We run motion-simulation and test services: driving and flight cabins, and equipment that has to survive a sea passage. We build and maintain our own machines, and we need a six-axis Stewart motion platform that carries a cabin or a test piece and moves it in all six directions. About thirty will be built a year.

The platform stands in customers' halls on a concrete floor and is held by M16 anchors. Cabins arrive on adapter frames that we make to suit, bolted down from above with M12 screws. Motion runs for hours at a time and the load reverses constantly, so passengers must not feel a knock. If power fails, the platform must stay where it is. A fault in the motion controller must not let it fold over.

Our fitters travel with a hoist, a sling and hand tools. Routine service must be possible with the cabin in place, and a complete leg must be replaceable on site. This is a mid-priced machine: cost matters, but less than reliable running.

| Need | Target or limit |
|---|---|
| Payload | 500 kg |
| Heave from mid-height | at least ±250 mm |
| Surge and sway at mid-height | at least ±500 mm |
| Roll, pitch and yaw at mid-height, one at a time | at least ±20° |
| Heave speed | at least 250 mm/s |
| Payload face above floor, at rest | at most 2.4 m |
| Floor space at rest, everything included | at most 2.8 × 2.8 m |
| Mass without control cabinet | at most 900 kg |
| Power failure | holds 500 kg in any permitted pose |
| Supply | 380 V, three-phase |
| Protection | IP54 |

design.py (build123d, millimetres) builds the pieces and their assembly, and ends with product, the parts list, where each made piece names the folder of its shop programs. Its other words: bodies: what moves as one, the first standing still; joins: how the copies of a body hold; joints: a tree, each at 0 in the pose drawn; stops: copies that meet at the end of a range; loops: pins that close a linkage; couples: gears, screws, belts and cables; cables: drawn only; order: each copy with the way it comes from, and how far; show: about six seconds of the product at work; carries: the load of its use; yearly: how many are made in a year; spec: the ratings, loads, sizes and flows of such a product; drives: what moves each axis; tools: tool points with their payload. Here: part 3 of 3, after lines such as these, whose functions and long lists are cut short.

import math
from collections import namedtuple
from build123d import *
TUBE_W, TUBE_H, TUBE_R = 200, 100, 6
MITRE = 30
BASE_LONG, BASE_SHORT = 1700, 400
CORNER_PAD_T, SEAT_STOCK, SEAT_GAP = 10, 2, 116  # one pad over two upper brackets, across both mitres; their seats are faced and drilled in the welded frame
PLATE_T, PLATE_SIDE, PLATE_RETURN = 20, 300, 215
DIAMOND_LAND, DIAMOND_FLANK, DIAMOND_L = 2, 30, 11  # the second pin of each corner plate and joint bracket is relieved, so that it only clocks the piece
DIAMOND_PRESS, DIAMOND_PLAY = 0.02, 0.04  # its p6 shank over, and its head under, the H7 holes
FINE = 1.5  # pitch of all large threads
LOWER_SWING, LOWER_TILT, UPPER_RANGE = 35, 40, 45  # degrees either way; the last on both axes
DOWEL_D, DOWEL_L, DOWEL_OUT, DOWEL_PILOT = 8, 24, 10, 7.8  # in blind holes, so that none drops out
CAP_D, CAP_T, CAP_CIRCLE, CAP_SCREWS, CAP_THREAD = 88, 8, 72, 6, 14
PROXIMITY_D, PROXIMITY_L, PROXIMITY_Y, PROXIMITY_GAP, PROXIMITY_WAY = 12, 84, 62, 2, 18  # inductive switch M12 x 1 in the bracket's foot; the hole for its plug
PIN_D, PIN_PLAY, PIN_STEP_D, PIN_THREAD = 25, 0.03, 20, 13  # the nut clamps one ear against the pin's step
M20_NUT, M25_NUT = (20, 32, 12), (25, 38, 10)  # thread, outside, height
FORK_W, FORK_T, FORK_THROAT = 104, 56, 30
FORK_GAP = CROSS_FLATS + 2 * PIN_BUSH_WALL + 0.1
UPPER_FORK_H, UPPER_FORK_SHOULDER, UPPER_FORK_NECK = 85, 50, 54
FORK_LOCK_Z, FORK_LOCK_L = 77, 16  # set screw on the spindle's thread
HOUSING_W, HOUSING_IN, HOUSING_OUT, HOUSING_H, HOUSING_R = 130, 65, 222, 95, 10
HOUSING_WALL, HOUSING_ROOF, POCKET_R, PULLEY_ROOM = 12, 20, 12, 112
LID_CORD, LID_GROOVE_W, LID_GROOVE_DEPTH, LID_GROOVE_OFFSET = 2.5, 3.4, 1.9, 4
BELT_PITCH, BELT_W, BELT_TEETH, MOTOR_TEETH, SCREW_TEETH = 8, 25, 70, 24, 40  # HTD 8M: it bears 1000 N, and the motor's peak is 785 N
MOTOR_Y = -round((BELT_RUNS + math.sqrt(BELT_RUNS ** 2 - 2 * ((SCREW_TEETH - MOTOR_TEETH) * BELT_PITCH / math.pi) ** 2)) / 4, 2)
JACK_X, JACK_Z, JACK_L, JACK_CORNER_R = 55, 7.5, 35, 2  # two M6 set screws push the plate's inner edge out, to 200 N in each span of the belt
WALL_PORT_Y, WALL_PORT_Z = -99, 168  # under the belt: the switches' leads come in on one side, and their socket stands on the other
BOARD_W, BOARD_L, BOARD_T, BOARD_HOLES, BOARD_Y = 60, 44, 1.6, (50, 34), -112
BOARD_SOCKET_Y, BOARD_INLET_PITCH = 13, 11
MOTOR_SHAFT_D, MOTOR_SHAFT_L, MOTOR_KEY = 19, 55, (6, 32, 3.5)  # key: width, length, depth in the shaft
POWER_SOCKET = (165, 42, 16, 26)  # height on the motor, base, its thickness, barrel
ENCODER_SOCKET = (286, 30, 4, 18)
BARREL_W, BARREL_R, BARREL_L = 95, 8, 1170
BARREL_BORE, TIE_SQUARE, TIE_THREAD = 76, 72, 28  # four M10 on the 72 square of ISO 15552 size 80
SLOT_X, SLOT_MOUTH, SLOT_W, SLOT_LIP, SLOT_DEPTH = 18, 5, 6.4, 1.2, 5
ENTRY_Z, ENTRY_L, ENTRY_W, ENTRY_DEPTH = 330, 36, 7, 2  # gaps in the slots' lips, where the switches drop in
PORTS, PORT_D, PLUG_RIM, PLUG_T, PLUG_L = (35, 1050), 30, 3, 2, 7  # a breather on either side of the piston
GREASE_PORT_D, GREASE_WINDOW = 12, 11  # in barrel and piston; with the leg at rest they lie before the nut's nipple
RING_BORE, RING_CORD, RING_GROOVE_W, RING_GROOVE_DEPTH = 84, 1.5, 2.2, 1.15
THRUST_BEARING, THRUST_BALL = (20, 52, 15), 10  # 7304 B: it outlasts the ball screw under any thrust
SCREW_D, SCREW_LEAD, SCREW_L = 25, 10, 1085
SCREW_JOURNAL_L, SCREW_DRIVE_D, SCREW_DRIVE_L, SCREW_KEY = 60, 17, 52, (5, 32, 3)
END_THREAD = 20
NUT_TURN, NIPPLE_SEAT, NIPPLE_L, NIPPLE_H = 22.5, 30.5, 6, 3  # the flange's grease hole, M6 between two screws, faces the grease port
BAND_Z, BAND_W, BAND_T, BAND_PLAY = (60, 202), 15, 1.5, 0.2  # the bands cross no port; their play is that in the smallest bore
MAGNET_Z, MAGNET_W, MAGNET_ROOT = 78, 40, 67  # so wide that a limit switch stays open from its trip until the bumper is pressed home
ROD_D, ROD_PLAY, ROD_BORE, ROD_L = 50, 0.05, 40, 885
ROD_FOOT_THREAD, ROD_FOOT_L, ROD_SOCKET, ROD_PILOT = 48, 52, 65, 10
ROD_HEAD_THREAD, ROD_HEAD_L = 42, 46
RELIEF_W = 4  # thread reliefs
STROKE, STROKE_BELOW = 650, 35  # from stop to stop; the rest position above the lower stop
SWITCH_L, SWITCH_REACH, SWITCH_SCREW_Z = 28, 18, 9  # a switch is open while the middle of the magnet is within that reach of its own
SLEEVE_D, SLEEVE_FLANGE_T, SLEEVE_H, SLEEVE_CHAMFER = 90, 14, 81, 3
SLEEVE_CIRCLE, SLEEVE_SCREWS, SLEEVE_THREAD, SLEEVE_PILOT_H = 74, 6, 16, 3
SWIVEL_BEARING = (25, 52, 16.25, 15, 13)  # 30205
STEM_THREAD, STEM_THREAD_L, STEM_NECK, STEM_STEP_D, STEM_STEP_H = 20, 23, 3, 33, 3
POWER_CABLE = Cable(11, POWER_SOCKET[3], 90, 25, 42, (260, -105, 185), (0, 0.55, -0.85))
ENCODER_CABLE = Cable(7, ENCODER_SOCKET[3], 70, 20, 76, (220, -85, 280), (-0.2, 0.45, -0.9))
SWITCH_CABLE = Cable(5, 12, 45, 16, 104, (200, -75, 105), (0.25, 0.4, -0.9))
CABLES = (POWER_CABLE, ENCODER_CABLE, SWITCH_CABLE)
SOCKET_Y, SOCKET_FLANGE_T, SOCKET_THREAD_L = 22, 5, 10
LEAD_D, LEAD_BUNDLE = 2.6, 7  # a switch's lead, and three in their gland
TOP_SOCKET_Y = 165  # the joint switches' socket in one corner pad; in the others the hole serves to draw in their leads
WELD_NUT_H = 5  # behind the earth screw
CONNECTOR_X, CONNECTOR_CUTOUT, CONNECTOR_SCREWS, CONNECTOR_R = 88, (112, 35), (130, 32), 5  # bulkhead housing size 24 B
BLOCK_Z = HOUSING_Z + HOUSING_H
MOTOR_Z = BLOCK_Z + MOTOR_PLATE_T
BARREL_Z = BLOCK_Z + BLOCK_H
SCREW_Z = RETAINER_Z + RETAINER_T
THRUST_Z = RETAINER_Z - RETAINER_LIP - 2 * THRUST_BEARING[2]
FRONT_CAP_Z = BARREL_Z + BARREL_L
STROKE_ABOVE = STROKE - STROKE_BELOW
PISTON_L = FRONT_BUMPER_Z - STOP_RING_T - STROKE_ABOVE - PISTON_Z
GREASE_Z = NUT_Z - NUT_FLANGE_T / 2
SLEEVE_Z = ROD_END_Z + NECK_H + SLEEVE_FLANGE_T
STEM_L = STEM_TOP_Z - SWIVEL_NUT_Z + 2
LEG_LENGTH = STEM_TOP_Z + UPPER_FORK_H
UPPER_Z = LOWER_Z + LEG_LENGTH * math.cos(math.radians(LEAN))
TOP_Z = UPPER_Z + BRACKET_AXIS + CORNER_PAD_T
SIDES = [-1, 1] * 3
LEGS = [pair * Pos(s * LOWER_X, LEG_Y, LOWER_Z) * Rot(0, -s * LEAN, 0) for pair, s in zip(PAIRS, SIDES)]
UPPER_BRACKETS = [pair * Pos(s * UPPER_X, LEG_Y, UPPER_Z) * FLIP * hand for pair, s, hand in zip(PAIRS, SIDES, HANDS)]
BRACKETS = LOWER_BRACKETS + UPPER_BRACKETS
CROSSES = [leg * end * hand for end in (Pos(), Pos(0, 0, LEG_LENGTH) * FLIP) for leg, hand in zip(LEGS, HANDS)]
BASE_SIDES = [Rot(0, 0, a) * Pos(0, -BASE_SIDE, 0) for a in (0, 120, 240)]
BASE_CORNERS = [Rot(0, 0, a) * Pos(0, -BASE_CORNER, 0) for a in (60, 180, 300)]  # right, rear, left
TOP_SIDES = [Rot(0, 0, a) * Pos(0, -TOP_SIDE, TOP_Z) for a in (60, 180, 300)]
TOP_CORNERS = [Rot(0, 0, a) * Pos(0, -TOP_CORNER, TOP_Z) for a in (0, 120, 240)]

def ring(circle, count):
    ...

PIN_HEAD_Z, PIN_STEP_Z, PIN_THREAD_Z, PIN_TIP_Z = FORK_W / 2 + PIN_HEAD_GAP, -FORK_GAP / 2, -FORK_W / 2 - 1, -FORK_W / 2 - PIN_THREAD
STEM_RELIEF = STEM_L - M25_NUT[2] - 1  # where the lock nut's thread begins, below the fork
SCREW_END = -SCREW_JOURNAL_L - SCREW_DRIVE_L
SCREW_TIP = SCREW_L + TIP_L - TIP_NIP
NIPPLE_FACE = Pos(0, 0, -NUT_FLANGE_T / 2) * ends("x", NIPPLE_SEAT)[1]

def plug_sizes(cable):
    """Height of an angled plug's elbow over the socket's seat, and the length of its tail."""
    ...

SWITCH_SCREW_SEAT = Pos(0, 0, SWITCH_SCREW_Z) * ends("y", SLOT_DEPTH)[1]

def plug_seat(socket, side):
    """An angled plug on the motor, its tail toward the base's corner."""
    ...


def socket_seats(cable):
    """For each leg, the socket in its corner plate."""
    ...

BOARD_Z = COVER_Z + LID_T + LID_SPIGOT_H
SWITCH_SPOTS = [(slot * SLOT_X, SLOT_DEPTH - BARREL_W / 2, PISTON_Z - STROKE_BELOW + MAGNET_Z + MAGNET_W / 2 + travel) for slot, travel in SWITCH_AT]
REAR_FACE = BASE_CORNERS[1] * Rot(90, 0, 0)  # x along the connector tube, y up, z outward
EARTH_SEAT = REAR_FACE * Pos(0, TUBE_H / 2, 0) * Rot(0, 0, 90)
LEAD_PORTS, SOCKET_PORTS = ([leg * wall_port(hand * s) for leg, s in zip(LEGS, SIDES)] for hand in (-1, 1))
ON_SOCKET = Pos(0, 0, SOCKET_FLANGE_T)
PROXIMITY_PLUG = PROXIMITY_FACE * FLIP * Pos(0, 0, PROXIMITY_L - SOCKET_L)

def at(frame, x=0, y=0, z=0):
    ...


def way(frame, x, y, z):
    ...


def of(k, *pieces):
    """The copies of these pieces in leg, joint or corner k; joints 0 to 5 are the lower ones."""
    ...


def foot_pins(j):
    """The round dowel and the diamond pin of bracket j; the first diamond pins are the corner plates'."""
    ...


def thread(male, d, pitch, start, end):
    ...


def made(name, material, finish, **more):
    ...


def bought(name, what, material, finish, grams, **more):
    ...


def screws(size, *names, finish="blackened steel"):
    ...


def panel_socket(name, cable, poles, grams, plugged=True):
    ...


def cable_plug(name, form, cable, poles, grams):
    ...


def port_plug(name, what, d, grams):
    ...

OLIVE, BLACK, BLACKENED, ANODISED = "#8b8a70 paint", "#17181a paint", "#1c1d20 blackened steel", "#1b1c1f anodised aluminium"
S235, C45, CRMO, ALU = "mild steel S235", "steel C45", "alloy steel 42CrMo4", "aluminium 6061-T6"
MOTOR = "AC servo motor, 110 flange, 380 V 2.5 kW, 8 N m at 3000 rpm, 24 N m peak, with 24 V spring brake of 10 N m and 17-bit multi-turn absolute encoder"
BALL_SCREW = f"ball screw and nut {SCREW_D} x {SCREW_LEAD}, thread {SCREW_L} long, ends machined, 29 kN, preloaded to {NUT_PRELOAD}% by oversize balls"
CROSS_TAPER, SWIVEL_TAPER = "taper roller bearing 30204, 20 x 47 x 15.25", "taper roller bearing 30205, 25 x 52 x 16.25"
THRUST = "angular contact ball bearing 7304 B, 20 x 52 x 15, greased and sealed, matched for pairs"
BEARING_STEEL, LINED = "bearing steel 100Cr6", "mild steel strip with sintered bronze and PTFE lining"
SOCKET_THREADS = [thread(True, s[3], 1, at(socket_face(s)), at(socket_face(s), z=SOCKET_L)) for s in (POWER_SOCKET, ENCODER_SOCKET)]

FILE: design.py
PORT_THREADS = [thread(False, PORT_D, FINE, [BARREL_W / 2, 0, z], [BARREL_BORE / 2, 0, z]) for z in PORTS]
PORT_THREADS.append(thread(False, GREASE_PORT_D, FINE, [-BARREL_W / 2, 0, GREASE_Z - BARREL_Z], [-BARREL_BORE / 2, 0, GREASE_Z - BARREL_Z]))
POWER_POLES, ENCODER_POLES, SWITCH_POLES = "3 + PE + brake pair, 630 V 20 A", "7 poles, shielded", "5 poles, 60 V 4 A"

pieces = {
    **made("Base long tube", S235, OLIVE), **made("Base short tube", S235, OLIVE), **made("Base connector tube", S235, OLIVE),
    **made("Top long tube", S235, OLIVE), **made("Top short tube", S235, OLIVE), **made("Mounting pad", S235, OLIVE),
    **made("Corner pad", S235, BLACK), **made("Corner plate", S235, BLACK),
    **made("Joint bracket", "structural steel S355", BLACKENED), **made("Trunnion", CRMO, BLACKENED), **made("Cross", CRMO, BLACKENED),
    **made("Fork pin", CRMO, BLACKENED, threads=[thread(True, PIN_STEP_D, 1, PIN_THREAD_Z, PIN_TIP_Z)]),
    **made("Lower fork", C45, BLACKENED),
    **made("Upper fork", C45, BLACKENED, threads=[thread(False, STEM_THREAD, FINE, UPPER_FORK_H, FORK_THROAT + FORK_GAP / 2)]),
    **made("Housing cover", ALU, ANODISED), **made("Service lid", ALU, ANODISED), **made("Belt housing", ALU, ANODISED), **made("Motor plate", ALU, ANODISED),
    **made("Bearing housing", ALU, ANODISED), **made("Bearing retainer", C45, BLACKENED), **made("Screw spacer", C45, "ground steel"), **made("End washer", C45, BLACKENED),
    **made("Barrel", "aluminium 6063-T6", "#c9c8cf anodised aluminium", threads=PORT_THREADS),
    **made("Front cap", ALU, ANODISED), **made("Bumper", "TPU", "#d8b04a plastic"), **made("Stop ring", S235, BLACKENED),
    **made("Piston", ALU, "aluminium", threads=[thread(False, ROD_FOOT_THREAD, FINE, PISTON_L - ROD_PILOT, PISTON_L - ROD_SOCKET + RELIEF_W)]),
    **made("Guide key", "phosphor bronze", "bronze"), **made("Tip bush", "acetal (POM)", "white plastic"),
    **made("Rod", C45, "chrome", threads=[thread(True, ROD_FOOT_THREAD, FINE, 0, ROD_FOOT_L), thread(False, ROD_HEAD_THREAD, FINE, ROD_L, ROD_L - ROD_HEAD_L - 2)]),
    **made("Rod end", C45, BLACKENED, threads=[thread(True, ROD_HEAD_THREAD, FINE, -RELIEF_W, -ROD_HEAD_L)]),
    **made("Swivel sleeve", C45, BLACKENED),
    **made("Swivel spindle", CRMO, BLACKENED, threads=[thread(True, STEM_THREAD, FINE, STEM_NECK, STEM_THREAD_L), thread(True, SWIVEL_BEARING[0], FINE, -STEM_RELIEF, -STEM_L)]),
    **made("Switch board", "FR4", "green"),
    **bought("Servo motor", MOTOR, "aluminium", BLACK, 8900, threads=SOCKET_THREADS),
    **bought("Motor shaft", MOTOR, "steel", "bright steel", 1120, threads=[thread(False, 6, 1, -MOTOR_SHAFT_L, END_THREAD - MOTOR_SHAFT_L)]),
    **bought("Ball screw", BALL_SCREW, "bearing steel", "bright steel", 4080, threads=[
        thread(True, THRUST_BEARING[0], 1, -SCREW_JOURNAL_L, THRUST_Z - SCREW_Z + 2), thread(False, 6, 1, SCREW_END, SCREW_END + END_THREAD), thread(False, 6, 1, SCREW_TIP, SCREW_TIP - END_THREAD)]),

    **bought("Ball nut", BALL_SCREW, "bearing steel", "grey steel", 572, threads=[thread(False, 6, 1, at(NIPPLE_FACE), at(NIPPLE_FACE, z=-NIPPLE_L - 3))]),
    **bought("Grease nipple", "funnel grease nipple M6, DIN 3405 A, 3 high", "steel", "zinc steel", 2, threads=[thread(True, 6, 1, 0, -NIPPLE_L)]),
    **bought("Motor pulley", f"timing pulley HTD 8M, {MOTOR_TEETH} teeth, {BELT_W} mm belt, flanged, bore {MOTOR_SHAFT_D}, keyway", "aluminium 6061", "aluminium", 235),
    **bought("Drive pulley", f"timing pulley HTD 8M, {SCREW_TEETH} teeth, {BELT_W} mm belt, without flanges, bore {SCREW_DRIVE_D}, keyway", "aluminium 6061", "aluminium", 620),
    **bought("Belt", f"timing belt round-tooth {BELT_PITCH} mm, {BELT_W} wide, endless, {BELT_TEETH * BELT_PITCH} long, {BELT_TEETH} teeth", "rubber", "black rubber", 67, flexible=True),
    **bought("Motor key", "shaft key 6 x 6 x 32 with round ends, DIN 6885", C45, "bright steel", 8.7),
    **bought("Drive key", "shaft key 5 x 5 x 32 with round ends, DIN 6885", C45, "bright steel", 6.1),
    **bought("Cross bearing cup", CROSS_TAPER, BEARING_STEEL, "ground steel", 40), **bought("Cross bearing cone", CROSS_TAPER, BEARING_STEEL, "ground steel", 80),
    **bought("Swivel bearing cup", SWIVEL_TAPER, BEARING_STEEL, "ground steel", 50), **bought("Swivel bearing cone", SWIVEL_TAPER, BEARING_STEEL, "ground steel", 100),
    **bought("Thrust bearing outer ring", THRUST, BEARING_STEEL, "ground steel", 70), **bought("Thrust bearing inner ring", THRUST, BEARING_STEEL, "ground steel", 75),
    **bought("Pin bush", "flanged composite bush 25 x 28 x 21.5, flange 35", LINED, "bronze", 24),
    **bought("Rod bush", "wrapped composite bush 50 x 55 x 40", LINED, "bronze", 124),
    **bought("Guide band", f"guide band {BAND_W} x {BAND_T}, bronze-filled PTFE, cut to length", "PTFE", "#6b4a2b plastic", 15, flexible=True),
    **bought("Magnet band", f"flexible magnet strip {MAGNET_W} x 3.5 for cylinder switches, poles on its edges, cut to length", "rubber", "#3a3030 rubber", 108, flexible=True),
    **bought("Cross seal", "rotary shaft seal 30 x 47 x 7, type A, nbr", "rubber NBR", "black rubber", 16),
    **bought("Retainer seal", "rotary shaft seal 28 x 40 x 7, type A, nbr", "rubber NBR", "black rubber", 10),
    **bought("Swivel seal", "rotary shaft seal 45 x 62 x 7, type A, nbr", "rubber NBR", "black rubber", 22),
    **bought("Wiper", "rod wiper 50 x 58 x 6, metal-cased, nbr", "rubber NBR", "black rubber", 12),
    **{name: {"bought": f"ORING {RING_BORE}x{RING_CORD}", "material": "rubber NBR"} for name in ("Barrel O-ring", "Plate O-ring")},
    **bought("Lid O-ring", f"O-ring of bore 136 and cord {LID_CORD}, nbr, laid in an oblong groove", "rubber NBR", "black rubber", 2.6),
    **bought("Shim", "shim ring 20 x 28 x 1, steel, DIN 988", "steel", "bright steel", 2.4),
    **bought("Pin nut", "slotted lock nut M20 x 1, self-locking", "steel", BLACKENED, 40, threads=[thread(False, M20_NUT[0], 1, 0, M20_NUT[2])]),
    **bought("Swivel nut", "slotted lock nut M25 x 1.5, self-locking", "steel", BLACKENED, 42, threads=[thread(False, M25_NUT[0], FINE, 0, M25_NUT[2])]),
    **bought("Thrust nut", "slotted lock nut M20 x 1, self-locking", "steel", BLACKENED, 40, threads=[thread(False, M20_NUT[0], 1, 0, M20_NUT[2])]),
    **port_plug("Grease plug", "screw plug", GREASE_PORT_D, 3), **port_plug("Breather", "sintered breather plug", PORT_D, 15), **port_plug("Blanking plug", "screw plug", POWER_CABLE.thread, 12),
    **bought("Reed switch", "cylinder reed switch for T-slot with set screw, normally closed, opens at 4 mT, 24 V 100 mA, two-wire lead", "PA6", "#55565a plastic", 2,
             threads=[thread(False, 2.5, 0.45, at(SWITCH_SCREW_SEAT), at(SWITCH_SCREW_SEAT, z=0.2 - SLOT_DEPTH))]),
    **bought("Joint switch", "inductive safety proximity switch M12 x 1 with M12 plug, flush, range 4 mm, two-wire, closed while it sees steel, 24 V 100 mA", "brass", "nickel", 35,
             threads=[thread(True, PROXIMITY_D, 1, 0, -PROXIMITY_L)]),
    **cable_plug("Power plug", "angled", POWER_CABLE, POWER_POLES, 130), **cable_plug("Encoder plug", "angled", ENCODER_CABLE, ENCODER_POLES, 55),
    **cable_plug("Base power plug", "straight", POWER_CABLE, POWER_POLES, 110), **cable_plug("Base encoder plug", "straight", ENCODER_CABLE, ENCODER_POLES, 50),
    **cable_plug("Housing plug", "straight", SWITCH_CABLE, SWITCH_POLES, 15), **cable_plug("Base switch plug", "straight", SWITCH_CABLE, SWITCH_POLES, 15), **cable_plug("Joint switch plug", "straight", SWITCH_CABLE, SWITCH_POLES, 15),
    **panel_socket("Power socket", POWER_CABLE, POWER_POLES, 65), **panel_socket("Encoder socket", ENCODER_CABLE, ENCODER_POLES, 35), **panel_socket("Switch socket", SWITCH_CABLE, SWITCH_POLES, 20),
    **panel_socket("Housing socket", SWITCH_CABLE, SWITCH_POLES, 20), **panel_socket("Top socket", POWER_CABLE, "12 poles, 160 V 7 A", 65, plugged=False),  # its plug belongs to the payload's umbilical
    **bought("Lead gland", f"cable gland M{SWITCH_CABLE.thread} x 1.5, nylon, IP68, three-hole seal", "PA6", "black plastic", 10, threads=[thread(True, SWITCH_CABLE.thread, FINE, 0, -8)]),
    **bought("Power connector", "heavy-duty bulkhead connector size 24 B, keyed, 46 poles + PE, 500 V 16 A", "aluminium", "grey paint", 310),
    **bought("Signal connector", "heavy-duty bulkhead connector size 24 B, keyed, 108 poles + PE, 250 V 10 A", "aluminium", "grey paint", 320),
    **bought("Earth terminal", "earth lug M6 for 6 mm2, tinned copper", "copper", "tin", 2),
    **bought("Earth nut", "hexagon weld nut M6, DIN 929, unplated", "mild steel", "bright steel", 3, threads=[thread(False, 6, 1, 0, WELD_NUT_H)]),
    "Tension washer": {"bought": "ISO7089 M6", "finish": "blackened steel"},
    **bought("Diamond pin", f"relieved locating pin {DOWEL_D} x {DOWEL_L}, hardened, shank p6, head {DOWEL_D - DIAMOND_PLAY:g} with lands of {DIAMOND_LAND}", "steel", "ground steel", 8),
    "Dowel": {"bought": f"ISO2338 {DOWEL_D}x{DOWEL_L}"}, "Plate dowel": {"bought": f"ISO2338 {DOWEL_D}x{DOWEL_L}"},
    **screws("ISO4035 M6", "Jack nut"), **screws(f"ISO4035 M{PROXIMITY_D}x1", "Joint switch nut"), **screws(f"ISO4026 M6x{JACK_L}", "Jack screw"),
    **screws("ISO7380 M6x20", "Trunnion screw", finish="stainless steel"), **screws(f"ISO4026 M6x{FORK_LOCK_L}", "Fork set screw"), **screws(f"ISO4026 M2.5x{SLOT_DEPTH}", "Switch screw"),
    **screws("ISO4762 M12x25", "Plate bolt"), **screws("ISO4762 M10x40", "Bracket bolt"), **screws("ISO4762 M10x25", "Fork screw"), **screws("ISO4762 M10x60", "Front tie screw"), **screws("ISO4762 M10x80", "Rear tie screw"),
    **screws("ISO4762 M8x25", "Motor screw"), **screws("ISO4762 M6x30", "Cover screw", "Lid screw"), **screws("ISO4762 M6x25", "Flange screw", "Tension screw"),
    **screws("ISO4762 M6x20", "Sleeve screw", "End screw"), **screws("ISO4762 M5x16", "Retainer screw"), **screws("ISO4762 M3x12", "Key screw"),
    **screws("ISO4762 M6x10", "Earth screw", finish="zinc steel"), **screws("ISO4762 M4x10", "Connector screw", finish="zinc steel"), **screws("ISO4762 M3x8", "Board screw", finish="zinc steel"),
}

BRACKET_PIECES = ("Joint bracket", "Trunnion", "Trunnion screw", "Cross bearing cone", "Shim", "Bracket bolt")
CROSS_PIECES = ("Cross", "Cross bearing cup", "Cross seal", "Pin bush")
BASE_RING = ["Base long tube-1", "Base short tube-1", "Base long tube-2", "Base connector tube-1", "Base long tube-3", "Base short tube-2"]
TOP_RING = [f"Top {kind} tube-{k}" for k in (1, 2, 3) for kind in ("short", "long")]
# What is welded inside a tube: the copy, its tube, the tube's place, and the end that it goes in by
PADS = [(f"Mounting pad-{i + 1}", tube, frame, s) for i, (tube, frame, s) in enumerate(
    [(t, f, s) for t, f in zip(BASE_RING[::2], BASE_SIDES) for s in (-1, 1)] + [(t, f, 1) for t, f in zip(BASE_RING[1::2], BASE_CORNERS)] + [(t, f, s) for t, f in zip(TOP_RING[1::2], TOP_SIDES) for s in (-1, 1)])]
PADS.append(("Earth nut-1", BASE_RING[3], BASE_CORNERS[1], 1))
TOP_PLUGS = ["Blanking plug-1", "Top socket-1", "Blanking plug-2"]

bodies = {"base": BASE_RING, "platform": TOP_RING + [pad for pad, tube, _, _ in PADS if tube in TOP_RING] + [f"Corner pad-{c}" for c in (1, 2, 3)] + TOP_PLUGS}
bodies["platform"] += [c for k in range(6) for c in of(k + 6, *BRACKET_PIECES) + foot_pins(k + 6) + of(k, "Joint switch", "Joint switch nut", "Joint switch plug")]
joints, loops, couples, stops, drives = [], [], [], [], []

RATED_TORQUE, PEAK_TORQUE, MOTOR_RPM, EFFICIENCY, PAYLOAD = 8, 24, 3000, 0.81, 500  # N m at the motor; belt and screw together; kg
RATIO = SCREW_TEETH / MOTOR_TEETH
RATED_THRUST, PEAK_THRUST = (round(1000 * torque * RATIO * 2 * math.pi / SCREW_LEAD * EFFICIENCY, -1) for torque in (RATED_TORQUE, PEAK_TORQUE))
LEG_SPEED = round(MOTOR_RPM / 60 / RATIO * SCREW_LEAD)
SWING, TILT, UPPER = ([-end, end] for end in (LOWER_SWING, LOWER_TILT, UPPER_RANGE))

# The controller keeps the platform to +-500 of surge and sway, +-305 of heave and +-20 degrees, less where these combine. It also bars any pose that would ask more than the rated thrust of a leg at standstill. The rated thrust is the motor's; at work a leg carries 1 to 3 kN.
# Whatever the drives do, the six joint switches stop the machine as soon as one upper swing leaves SWING_WINDOW. Within that window and the legs' stops, in any mix of strokes,
# no upper tilt passes 38 degrees and no lower tilt 37, no pose is singular, and the payload puts at most 5.6 kN on a leg, half of what its brake holds.
for k, leg in enumerate(LEGS):
    n, upper = k + 1, CROSSES[k + 6]
    across, outward, along = way(leg, 1, 0, 0), way(leg, 0, 1, 0), way(leg, 0, 0, 1)
    bodies[f"lower cross {n}"] = of(k, *CROSS_PIECES)
    bodies[f"cylinder {n}"] = of(
        k, "Barrel", "Lower fork", "Fork pin", "Pin nut", "Fork screw", "Housing cover", "Cover screw", "Belt housing", "Rear tie screw", "Motor plate", "Tension screw", "Servo motor", "Motor screw", "Belt",
        "Service lid", "Lid O-ring", "Lid screw", "Plate O-ring", "Tension washer", "Jack screw", "Jack nut", "Stop ring",
        "Bearing housing", "Thrust bearing outer ring", "Bearing retainer", "Retainer screw", "Retainer seal", "Bumper", "Barrel O-ring", "Grease plug", "Breather", "Front cap", "Front tie screw", "Rod bush", "Wiper",
        "Reed switch", "Switch screw", "Switch board", "Board screw", "Lead gland", "Housing socket", "Housing plug", "Power plug", "Encoder plug")
    bodies[f"rotor {n}"] = of(k, "Motor shaft", "Motor key", "Motor pulley") + of(k, "End washer", "End screw")[::3]
    bodies[f"screw {n}"] = of(k, "Ball screw", "Screw spacer", "Thrust bearing inner ring", "Thrust nut", "Drive key", "Drive pulley", "Tip bush") + of(k, "End washer")[1:] + of(k, "End screw")[1:]
    bodies[f"rod {n}"] = of(k, "Rod", "Piston", "Ball nut", "Flange screw", "Grease nipple", "Guide band", "Magnet band", "Guide key", "Key screw", "Rod end", "Sleeve screw", "Swivel sleeve", "Swivel bearing cup", "Swivel seal")
    bodies[f"swivel {n}"] = of(k, "Upper fork", "Swivel spindle", "Swivel bearing cone", "Swivel nut", "Fork set screw") + of(k + 6, "Fork pin", "Pin nut")
    bodies[f"upper cross {n}"] = of(k + 6, *CROSS_PIECES)
    joints += [
        {"name": f"lower swing {n}", "type": "hinge", "on": "base", "moves": f"lower cross {n}", "at": at(leg), "axis": outward, "range": SWING},
        {"name": f"lower tilt {n}", "type": "hinge", "on": f"lower cross {n}", "moves": f"cylinder {n}", "at": at(leg), "axis": across, "range": TILT},
        {"name": f"leg {n}", "type": "slide", "on": f"cylinder {n}", "moves": f"rod {n}", "at": at(leg, z=FRONT_CAP_Z), "axis": along, "range": [-STROKE_BELOW, STROKE_ABOVE]},
        {"name": f"screw {n}", "type": "hinge", "on": f"cylinder {n}", "moves": f"screw {n}", "at": at(leg, z=THRUST_Z + THRUST_BEARING[2]), "axis": along},
        {"name": f"motor {n}", "type": "hinge", "on": f"cylinder {n}", "moves": f"rotor {n}", "at": at(leg, 0, MOTOR_Y, MOTOR_Z), "axis": along},
        {"name": f"twist {n}", "type": "hinge", "on": f"rod {n}", "moves": f"swivel {n}", "at": at(leg, z=SLEEVE_Z + SLEEVE_H / 2), "axis": along}]
    if k == 0:
        joints += [{"name": "upper tilt 1", "type": "hinge", "on": "swivel 1", "moves": "upper cross 1", "at": at(upper), "axis": across, "range": UPPER},
                   {"name": "upper swing 1", "type": "hinge", "on": "upper cross 1", "moves": "platform", "at": at(upper), "axis": outward, "range": UPPER}]
    else:  # each upper tilt is one hinge with the same range as the first leg's, stated as a loop in each ear of the fork
        joints.append({"name": f"upper swing {n}", "type": "hinge", "on": "platform", "moves": f"upper cross {n}", "at": at(upper), "axis": outward, "range": UPPER})
        loops += [{"between": [f"upper cross {n}", f"swivel {n}"], "at": at(upper, s * FORK_W / 2), "axis": across} for s in (-1, 1)]
    couples += [{"follows": f"screw {n}", "drive": f"leg {n}", "ratio": -360 / SCREW_LEAD, "between": of(k, "Ball screw", "Ball nut"), "unit": True},
                {"follows": f"motor {n}", "drive": f"screw {n}", "between": of(k, "Motor pulley", "Drive pulley"), "belt": f"Belt-{n}"}]
    stops += [{"joint": f"leg {n}", "at": end, "between": [f"Piston-{n}", stop]} for end, stop in zip((-STROKE_BELOW, STROKE_ABOVE), of(k, "Stop ring"))]
    drives.append({"joint": f"leg {n}", "by": of(k, "Servo motor", "Motor shaft"), "rated": RATED_THRUST, "peak": PEAK_THRUST, "speed": LEG_SPEED, "brake": True})

# Every screw and the rod's two threads take medium thread locker. Bushes, seals and dowels are sold oversize for their seats, and drawn at the seat's size
joins = [[a, b, "weld"] for frame in (BASE_RING, TOP_RING) for a, b in zip(frame, frame[1:] + frame[:1])] + [[pad, tube, "weld"] for pad, tube, _, _ in PADS]
for c in range(3):
    joins += [[f"Corner pad-{c + 1}", TOP_RING[2 * c + i], "weld"] for i in (-1, 0, 1)]
    joins += [[pin, f"Mounting pad-{(2 * c + 1 + i) % 6 + 1}", "press"] for i, pin in enumerate(of(c, "Plate dowel", "Diamond pin"))]
for j in range(12):
    joins += [[c, f"Cross-{j + 1}", "press"] for c in of(j, "Cross bearing cup", "Cross seal", "Pin bush")] + [[c, f"Joint bracket-{j + 1}", "press"] for c in foot_pins(j)]
    joins.append([*of(j, "Fork pin"), *of(j % 6, "Lower fork" if j < 6 else "Upper fork"), "press"])
for k in range(6):
    for part, seat in (("Rod bush", "Front cap"), ("Wiper", "Front cap"), ("Retainer seal", "Bearing retainer"), ("Swivel bearing cup", "Swivel sleeve"), ("Swivel seal", "Swivel sleeve")):
        joins += [[c, f"{seat}-{k + 1}", "press"] for c in of(k, part)]
    joins += [[bumper, seat, "glue"] for bumper, seat in zip(2 * of(k, "Bumper"), of(k, "Bearing retainer", "Front cap", "Stop ring"))]
    joins.append([*of(k, "Magnet band", "Piston"), "glue"])
    for faces in (("Lower fork", "Housing cover"), ("Housing cover", "Belt housing"), ("Belt housing", "Bearing housing"), ("Motor plate", "Servo motor")):
        joins.append([*of(k, *faces), "glue"])  # flange sealant, which only seals: screws carry these joints


def put(names, frame, direction, travel):
    return {"put": names, "from": way(frame, *direction), "travel": travel}


def put_by(names, frame, *moves):
    return {"put": names, "path": [[round(v, 4) for v in (frame * Pos(*move)).position - frame.position] for move in moves]}


def group(name, *steps):
    return {"group": name, "steps": list(steps)}


X, Y, Z, MINUS_X, MINUS_Y, MINUS_Z = (1, 0, 0), (0, 1, 0), (0, 0, 1), (-1, 0, 0), (0, -1, 0), (0, 0, -1)


def frame_steps(tubes, long_first, shorts):
    """Pads into the tubes; the long tubes lie in the jig and the short ones close the corners."""
    def with_pads(tube):
        return [put([pad], frame, (s, 0, 0), 320) for pad, home, frame, s in PADS if home == tube]
    steps = [group(tube, {"put": [tube]}, *with_pads(tube)) for tube in tubes if with_pads(tube)]
    name = lambda tube: f"@{tube}" if with_pads(tube) else tube
    steps += [put([name(tube)], Pos(), Z, 150) for tube in tubes[long_first::2]]
    return steps + [put([name(tube)], frame, MINUS_Y, 250) for tube, frame in zip(tubes[1 - long_first::2], shorts)]


def joint_steps(j):
    """Each shim rides in on its trunnion's journal, and comes out with it when the preload is set."""
    cross, bracket = CROSSES[j], BRACKETS[j]
    cups, cones, shims, seals, bushes, trunnions, cap_screws = (of(j, p) for p in ("Cross bearing cup", "Cross bearing cone", "Shim", "Cross seal", "Pin bush", "Trunnion", "Trunnion screw"))
    shimmed, inside, outside = [], [], []
    for i, (x, y, inward) in enumerate(((X, Y, MINUS_Y), (MINUS_X, MINUS_Y, Y))):
        shimmed.append(group(f"shimmed {trunnions[i]}", {"put": [trunnions[i]]}, put([shims[i]], bracket, inward, 25)))
        inside += [put([bushes[i]], cross, x, 30), put([cups[i], cones[i]], cross, y, 35), put([seals[i]], cross, y, 15)]
        outside += [put([f"@shimmed {trunnions[i]}"], bracket, y, 60), put(cap_screws[i * CAP_SCREWS:(i + 1) * CAP_SCREWS], bracket, y, 25)]
    switch = [put(of(j - 6, piece), bracket, *move) for piece, move in (("Joint switch", (MINUS_Z, 75)), ("Joint switch nut", (Z, 130)), ("Joint switch plug", (MINUS_Z, 20))) if j >= 6]
    return shimmed + [group(f"cross {j + 1}", {"put": of(j, "Cross")}, *inside),
                      group(f"joint {j + 1}", {"put": of(j, "Joint bracket")}, put(foot_pins(j), bracket, MINUS_Z, 20), *switch, put([f"@cross {j + 1}"], bracket, Z, 100), *outside)]


def pin_steps(j):
    nut = put(of(j, "Pin nut"), CROSSES[j], MINUS_X, 20) if j < 6 else put_by(of(j, "Pin nut"), CROSSES[j], (-20, 0, 0), (0, 200, 0))
    return [put(of(j, "Fork pin"), CROSSES[j], X, 125), nut]


def seat_steps(j):
    return [put([f"@joint {j + 1}"], BRACKETS[j], Z, 200), put(of(j, "Bracket bolt"), BRACKETS[j], Z, 170)]


def leg_steps(k):
    leg, n, side, other_side = LEGS[k], k + 1, (SIDES[k], 0, 0), (-SIDES[k], 0, 0)

    def step(piece, direction, travel, i=None):
        return put(of(k, piece) if i is None else [of(k, piece)[i]], leg, direction, travel)

    def unit(name, direction, travel):
        return put([f"@{name} {n}"], leg, direction, travel)

    def bearing(outer, inner, i, direction):
        return put([of(k, outer)[i], of(k, inner)[i]], leg, direction, 50)

    return [
        group(f"retainer {n}", {"put": of(k, "Bearing retainer")}, step("Retainer seal", Z, 15)),
        group(f"thrust block {n}", {"put": of(k, "Bearing housing")}, *[bearing("Thrust bearing outer ring", "Thrust bearing inner ring", i, Z) for i in (0, 1)], unit("retainer", Z, 20),
              step("Retainer screw", Z, 25), step("Screw spacer", Z, 25), step("Bumper", Z, 20, 0), step("Stop ring", Z, 10, 0), step("Barrel O-ring", Z, 75, 0)),
        group(f"front cap {n}", {"put": of(k, "Front cap")}, step("Rod bush", MINUS_Z, 45), step("Wiper", Z, 15), step("Bumper", MINUS_Z, 20, 1), step("Stop ring", MINUS_Z, 10, 1), step("Barrel O-ring", MINUS_Z, 80, 1)),
        group(f"motor {n}", {"put": of(k, "Servo motor", "Motor shaft")}, step("Motor plate", MINUS_Z, 70), step("Motor screw", Z, 30), step("Motor key", Y, 15), step("Motor pulley", MINUS_Z, 60),
              step("End washer", MINUS_Z, 10, 0), step("End screw", MINUS_Z, 30, 0)),
        group(f"foot {n}", {"put": of(k, "Housing cover")}, step("Lower fork", MINUS_Z, 20), step("Fork screw", Z, 40)),
        group(f"lid {n}", {"put": of(k, "Service lid")}, step("Lid O-ring", Z, 15), step("Switch board", Z, 15), step("Board screw", Z, 15)),
        group(f"swivel {n}", {"put": of(k, "Swivel sleeve")}, bearing("Swivel bearing cup", "Swivel bearing cone", 0, MINUS_Z), bearing("Swivel bearing cup", "Swivel bearing cone", 1, Z), step("Swivel seal", Z, 15),
              step("Swivel spindle", Z, 90), step("Swivel nut", MINUS_Z, 25)),
        group(f"leg {n}", {"put": of(k, "Ball screw", "Ball nut")}, step("Piston", Z, SCREW_L), step("Flange screw", MINUS_Z, 35), step("Grease nipple", MINUS_X, 20),
              {"put": of(k, "Guide band", "Magnet band"), "in_place": "wound"}, step("Guide key", Y, 15), step("Key screw", Y, 20), step("Tip bush", Z, 30), step("End washer", Z, 10, 2), step("End screw", Z, 25, 2), step("Rod", Z, 780), unit("thrust block", MINUS_Z, 140), step("Thrust nut", MINUS_Z, 75),
              step("Barrel", Z, 1320), step("Grease plug", MINUS_X, 15), step("Breather", X, 15), unit("front cap", Z, 220), step("Front tie screw", Z, 70),
              *[put_by([switch], leg, (0, 0, BARREL_Z + ENTRY_Z - spot[2]), (0, -15, 0)) for switch, spot in zip(of(k, "Reed switch"), SWITCH_SPOTS)], step("Switch screw", MINUS_Y, 10),
              step("Belt housing", MINUS_Z, 60), step("Rear tie screw", MINUS_Z, 170), step("Lead gland", other_side, 15), step("Housing socket", side, 15), step("Jack screw", Y, 90), step("Jack nut", MINUS_Y, 25),
              step("Drive key", Y, 10), step("Drive pulley", MINUS_Z, 100),
              step("End washer", MINUS_Z, 50, 1), step("End screw", MINUS_Z, 65, 1), step("Plate O-ring", Z, 10), unit("motor", Z, 75),
              {"put": of(k, "Belt"), "in_place": "wound"},  # the endless belt is looped over the slack pulleys
              step("Tension washer", Z, 10), step("Tension screw", Z, 30), unit("foot", MINUS_Z, 20), step("Cover screw", MINUS_Z, 35), unit("lid", MINUS_Z, 25), step("Lid screw", MINUS_Z, 35), step("Rod end", Z, 55))]


def raising_steps(k):
    """A sling holds the leg until it is fast at both ends. Its rod stays run in while the swivel is screwed into the upper fork,
    and is then run out to meet the hoisted frame, which leaves a straight driver room under the sleeve."""
    leg, n = LEGS[k], k + 1
    run_in = {c: [round(-30 * v, 4) for v in way(leg, *Z)] for c in bodies[f"rod {n}"] if c not in of(k, "Swivel sleeve", "Swivel bearing cup", "Swivel seal", "Sleeve screw")}
    sleeve_screws = [put_by([screw], leg, (0, 0, -50), (x, y, 0)) for screw, (x, y) in zip(of(k, "Sleeve screw"), ring(SLEEVE_CIRCLE, SLEEVE_SCREWS))]
    return [put_by([f"@leg {n}"], leg, (0, 0, 75), (0, -400, 0)), *pin_steps(k), {**put_by([f"@swivel {n}"], leg, (0, 0, -25), (0, -300, 0)), "aside": run_in},
            put(of(k, "Fork set screw"), CROSSES[k + 6], Y, 25), *sleeve_screws]


def plug_steps(k):
    steps = [put(of(k, "Power plug"), LEGS[k], MINUS_Y, 20), put(of(k, "Encoder plug"), LEGS[k], MINUS_Y, 20), put(of(k, "Housing plug"), SOCKET_PORTS[k], Z, 20)]
    return steps + [put(of(k, "Base power plug", "Base encoder plug", "Base switch plug"), Pos(), Z, 20)]


# The harness is drawn into the base through its draw holes, before the corner plates close them
order = frame_steps(BASE_RING, 0, BASE_CORNERS) + [step for j in range(12) for step in joint_steps(j)]
order += [put(of(0, "Power connector", "Signal connector"), REAR_FACE, Z, 25), put(of(0, "Connector screw"), REAR_FACE, Z, 15), put(of(0, "Earth terminal"), REAR_FACE, Z, 10), put(of(0, "Earth screw"), REAR_FACE, Z, 15)]
for c in range(3):
    order += [put(of(c, "Plate dowel", "Diamond pin"), Pos(), Z, 20), put(of(c, "Corner plate"), Pos(), Z, 30), put(of(c, "Plate bolt"), Pos(), Z, 50)]
order += [put([c for k in range(6) for c in of(k, socket)], Pos(), Z, 15) for socket in ("Power socket", "Encoder socket", "Switch socket")]
order += [step for j in range(6) for step in seat_steps(j)]
# The top frame gets its joints and forks upside down on the bench, and then hangs from a hoist above its place, by eye bolts in its payload threads.
# The legs go in one by one, so that none ever stands loose. For service the hoist takes the top frame again, and the sling the leg. Both times props stand under the frame.
top_steps = frame_steps(TOP_RING, 1, TOP_CORNERS)
top_fittings = [put([f"Corner pad-{c}"], Pos(), MINUS_Z, 20) for c in (1, 2, 3)]
top_joints = [step for j in range(6, 12) for step in seat_steps(j)] + [step for k in range(6) for step in (put(of(k, "Upper fork"), CROSSES[k + 6], Z, 100), *pin_steps(k + 6))]
order += top_steps[:3] + [group("top frame", *top_steps[3:], *top_fittings), group("top", {"put": ["@top frame"]}, put(TOP_PLUGS, Pos(), MINUS_Z, 15), *top_joints)]
order += [step for k in range(6) for step in leg_steps(k)] + [put(["@top"], Pos(), Z, 100)]
order += [step for k in range(6) for step in raising_steps(k)] + [step for k in range(6) for step in plug_steps(k)]


def laid(body, d, corners):
    """A cable's points along straight runs between these corners, joined by bends of over three diameters' radius."""
    p = [Vector(*c) for c in corners]
    ways = [(b - a).normalized() for a, b in zip(p, p[1:])]
    points = [(p[0], ways[0])]
    for corner, before, after in zip(p[1:], ways, ways[1:]):
        reach = max(3.3 * d * math.tan(math.radians(before.get_angle(after)) / 2), d)
        points += [(corner - before * reach, before), (corner + after * reach, after)]
    return [[body, [round(v, 2) for v in spot], [round(v, 4) for v in heading]] for spot, heading in points + [(p[-1], ways[-1])]]


def harness(k, kind):
    """From a socket down into the frame, and inside the tubes to its poles on the rear connector, with slack to draw that out."""
    cable, corner, rear = CABLES[kind], (k - 1) // 2 % 3, BASE_CORNERS[1]
    seat, middle = socket_seats(cable)[k], TUBE_W / 2
    pole_x, pole_z = (CONNECTOR_X if kind else -CONNECTOR_X) + 16 * (1.5, -0.5, -1.5, -2.5, 2.5, 0.5)[k], TUBE_H / 2 + (0, 8, -8)[kind]
    layer = 12 * (1 + kind + 3 * (k in (2, 5)))
    corners = [at(seat, z=-SOCKET_THREAD_L), at(seat, z=layer - TUBE_H - PLATE_T)]
    if corner == 1:
        corners += [at(rear, -SIDES[k] * cable.x, 150, layer), at(rear, pole_x, 150, pole_z)]
    else:
        s = 1 if corner == 0 else -1
        tube = BASE_SIDES[1 if corner == 0 else 2]
        corners += [at(tube, s * 200 * (i - 3), middle + 70 * wave, layer) for i, wave in enumerate((0, -1, 1, -1, 1, -1, 0))]
        if s * pole_x > 0:
            corners += [at(rear, -s * (BASE_SHORT / 2 - middle * math.tan(math.radians(MITRE))), middle, pole_z), at(rear, pole_x, middle, pole_z)]
        else:
            corners += [at(rear, pole_x, 80, pole_z)]
    return laid("base", cable.d, corners + [at(rear, pole_x, 15, pole_z)])


def leg_cables(k):
    """Three cables for continuous flexing hang from the leg's plugs to those on the corner plate, in loops of ten diameters' radius."""
    leg, s, body = LEGS[k], SIDES[k], f"cylinder {k + 1}"
    tails = [leg * plug_seat(socket, s) * Pos(plug_sizes(cable)[1], 0, plug_sizes(cable)[0]) for socket, cable in ((POWER_SOCKET, POWER_CABLE), (ENCODER_SOCKET, ENCODER_CABLE))]
    tails.append(SOCKET_PORTS[k] * ON_SOCKET * Pos(0, 0, SWITCH_CABLE.plug_l))
    runs = []
    for kind, (cable, tail) in enumerate(zip(CABLES, tails)):
        (x, y, z), (u, v, w) = cable.bow, cable.heading
        loop = [[body, at(tail), way(leg, s, 0, 0)], [body, at(leg, s * x, y, z), way(leg, s * u, v, w)], ["base", at(socket_seats(cable)[k] * ON_SOCKET, z=cable.plug_l), list(MINUS_Z)]]
        runs += [(cable.d, loop), (cable.d, harness(k, kind))]
    # In the belt housing each lead lies in a loop, so that the lid comes down with its board
    board, inside, slack_y, outlet = BOARD_Z + BOARD_T, HOUSING_W / 2 - HOUSING_WALL, -30, BOARD_Y - BOARD_SOCKET_Y
    corners = [(s * (HOUSING_W / 2 - SOCKET_THREAD_L), WALL_PORT_Y), (s * (inside - 17), WALL_PORT_Y), (s * (inside - 17), slack_y), (0, slack_y), (0, outlet)]
    runs.append((SWITCH_CABLE.d, laid(body, SWITCH_CABLE.d, [at(leg, x, y, WALL_PORT_Z) for x, y in corners] + [at(leg, 0, outlet, board)])))
    for i, ((x, y, z), (gy, gz)) in enumerate(zip(SWITCH_SPOTS, ring(3.1, 3))):
        y, z, out = y - SLOT_DEPTH / 2, z - SWITCH_L / 2, -BARREL_W / 2 - 6 - 4 * (i == 1)
        turn = min(z - 6, BARREL_Z + 110) if i != 1 else z - 6
        gy, gz, beside, within_wall = gy + WALL_PORT_Y, gz + WALL_PORT_Z, -s * (HOUSING_W / 2 + 40), -s * (inside - 11)
        inlet_x, inlet_y, low = BOARD_INLET_PITCH * (1 - i), BOARD_Y + BOARD_SOCKET_Y, board + 16
        corners = [(x, y, z), (x, y, turn), (x, out, turn - 14), (x, out, BARREL_Z + 60), (beside, gy, BLOCK_Z), (beside, gy, gz), (within_wall, gy, gz),
                   (within_wall, slack_y - 4 * i, low), (inlet_x, slack_y - 4 * i, low), (inlet_x, inlet_y, low), (inlet_x, inlet_y, board)]
        runs.append((LEAD_D, laid(body, LEAD_D, [at(leg, *c) for c in corners])))
    return [{"d": d, "finish": "black rubber", "through": points} for d, points in runs]


def joint_lead(k):
    """From a joint switch's plug through the top frame to its pair of poles on the top socket."""
    tail, level, (gx, gy) = (UPPER_BRACKETS[k] * PROXIMITY_PLUG * Pos(0, 0, SWITCH_CABLE.plug_l)).position, 65, ring(12, 6)[k]
    corners = [tuple(tail), (tail.X, tail.Y, TOP_Z + level)]
    if k // 2 != 1:
        tube, toward = (TOP_SIDES[0], 1) if k < 2 else (TOP_SIDES[1], -1)
        corners += [at(tube, toward * x, TUBE_W / 2 + 6 * SIDES[k], level) for x in (-400, 400)]
    corners += [at(TOP_CORNERS[1], gx, TOP_SOCKET_Y + gy, z) for z in (level, SOCKET_THREAD_L - CORNER_PAD_T - SEAT_STOCK)]
    return {"d": LEAD_D, "finish": "black rubber", "through": laid("platform", LEAD_D, corners)}


def leg_travel(x=0, y=0, z=0, roll=0, pitch=0, yaw=0):
    """The six strokes that put the platform in this pose."""
    pose = Pos(x, y, UPPER_Z + z) * Rot(roll, pitch, yaw) * Pos(0, 0, -UPPER_Z)
    return {f"leg {k + 1}": round(((pose * CROSSES[k + 6]).position - leg.position).length - LEG_LENGTH, 1) for k, leg in enumerate(LEGS)}


MID = 305  # half the heave from rest; the legs then stay 15 short of their upper limit switches

# Supply, all from the control cabinet, which is left out:
#   380 V 3~, 32 A feed, through isolator, filter and two contactors to six servo drives; 5 A rated and 15 A peak to each motor,
#     by the power connector (16 A a pole), the harness, the power socket and the leg's power cable (4 x 1.5 mm2 + brake pair)
#   24 V 10 A: six brakes of 0.7 A, each from its drive's brake output by the pair in the power cable
#   5 V 0.2 A from each drive: its encoder, by the signal connector, the harness, the encoder socket and the leg's encoder cable
#   24 V 0.1 A, fused on each switch board: lower limit, home and upper limit, by their leads, the board, the leg's switch cable, the harness and the signal connector to the drive's inputs
#   24 V 0.1 A from the safety relay: six joint switches, each on a pair of poles of the top socket, and from there by the payload's umbilical, which is left out with the cabinet
#   The two-channel stop button on the cabinet, the gate of the fence round the machine, and any joint switch that opens or is unplugged drop both contactors and the drives' torque, and so set the brakes.
#   After a joint switch has tripped, a key switch allows only a slow jog back.
#   Breakers and the drives' overload trips protect the motors. These are earthed in their cables, the base at its earth screw, and the top frame by the umbilical's earth lead.
#   The board's lamps are read with the service lid off, while the switches are set.
cables = [cable for k in range(6) for cable in leg_cables(k) + [joint_lead(k)]]
cables.append({"d": 4, "finish": "#9ab52a rubber", "through": laid("base", 4, [at(EARTH_SEAT, 22, 0, 3), at(EARTH_SEAT, 42, 0, 8), at(EARTH_SEAT, 42, 50, 12), at(EARTH_SEAT, (CONNECTOR_CUTOUT[1] + 8) / 2, 50, 12)])})

product = {
    "name": "Six-axis Stewart motion platform",
    "yearly": 30,
    "pieces": pieces,
    "bodies": bodies,
    "joins": joins,
    "joints": joints,
    "loops": loops,
    "couples": couples,
    "stops": stops,
    "drives": drives,
    "tools": [{"on": "Top long tube-1", "at": [0, 0, round(TOP_Z + TUBE_H, 1)], "payload_kg": PAYLOAD}],
    # It stands by itself; in use six floor anchors hold it, which belong to the building.
    "carries": [{"on": TOP_RING[1::2], "newtons": round(PAYLOAD * 9.81)}],
    "cables": cables,
    "order": order,
    "show": [{"move": leg_travel(z=MID), "seconds": 1.1},
             {"move": leg_travel(z=MID, pitch=20), "seconds": 0.7},
             {"move": leg_travel(z=MID, roll=20), "seconds": 0.9},
             {"move": leg_travel(z=MID, yaw=20), "seconds": 0.9},
             {"move": leg_travel(x=-350, z=MID), "seconds": 0.9},
             {"move": leg_travel(y=-350, z=MID), "seconds": 0.9},
             {"move": leg_travel(), "seconds": 1.5}],
    "spec": {"grams": 700000, "volts": 380, "ip": 54, "loads": [{"joint": "leg 1", "newtons": RATED_THRUST}]},
}
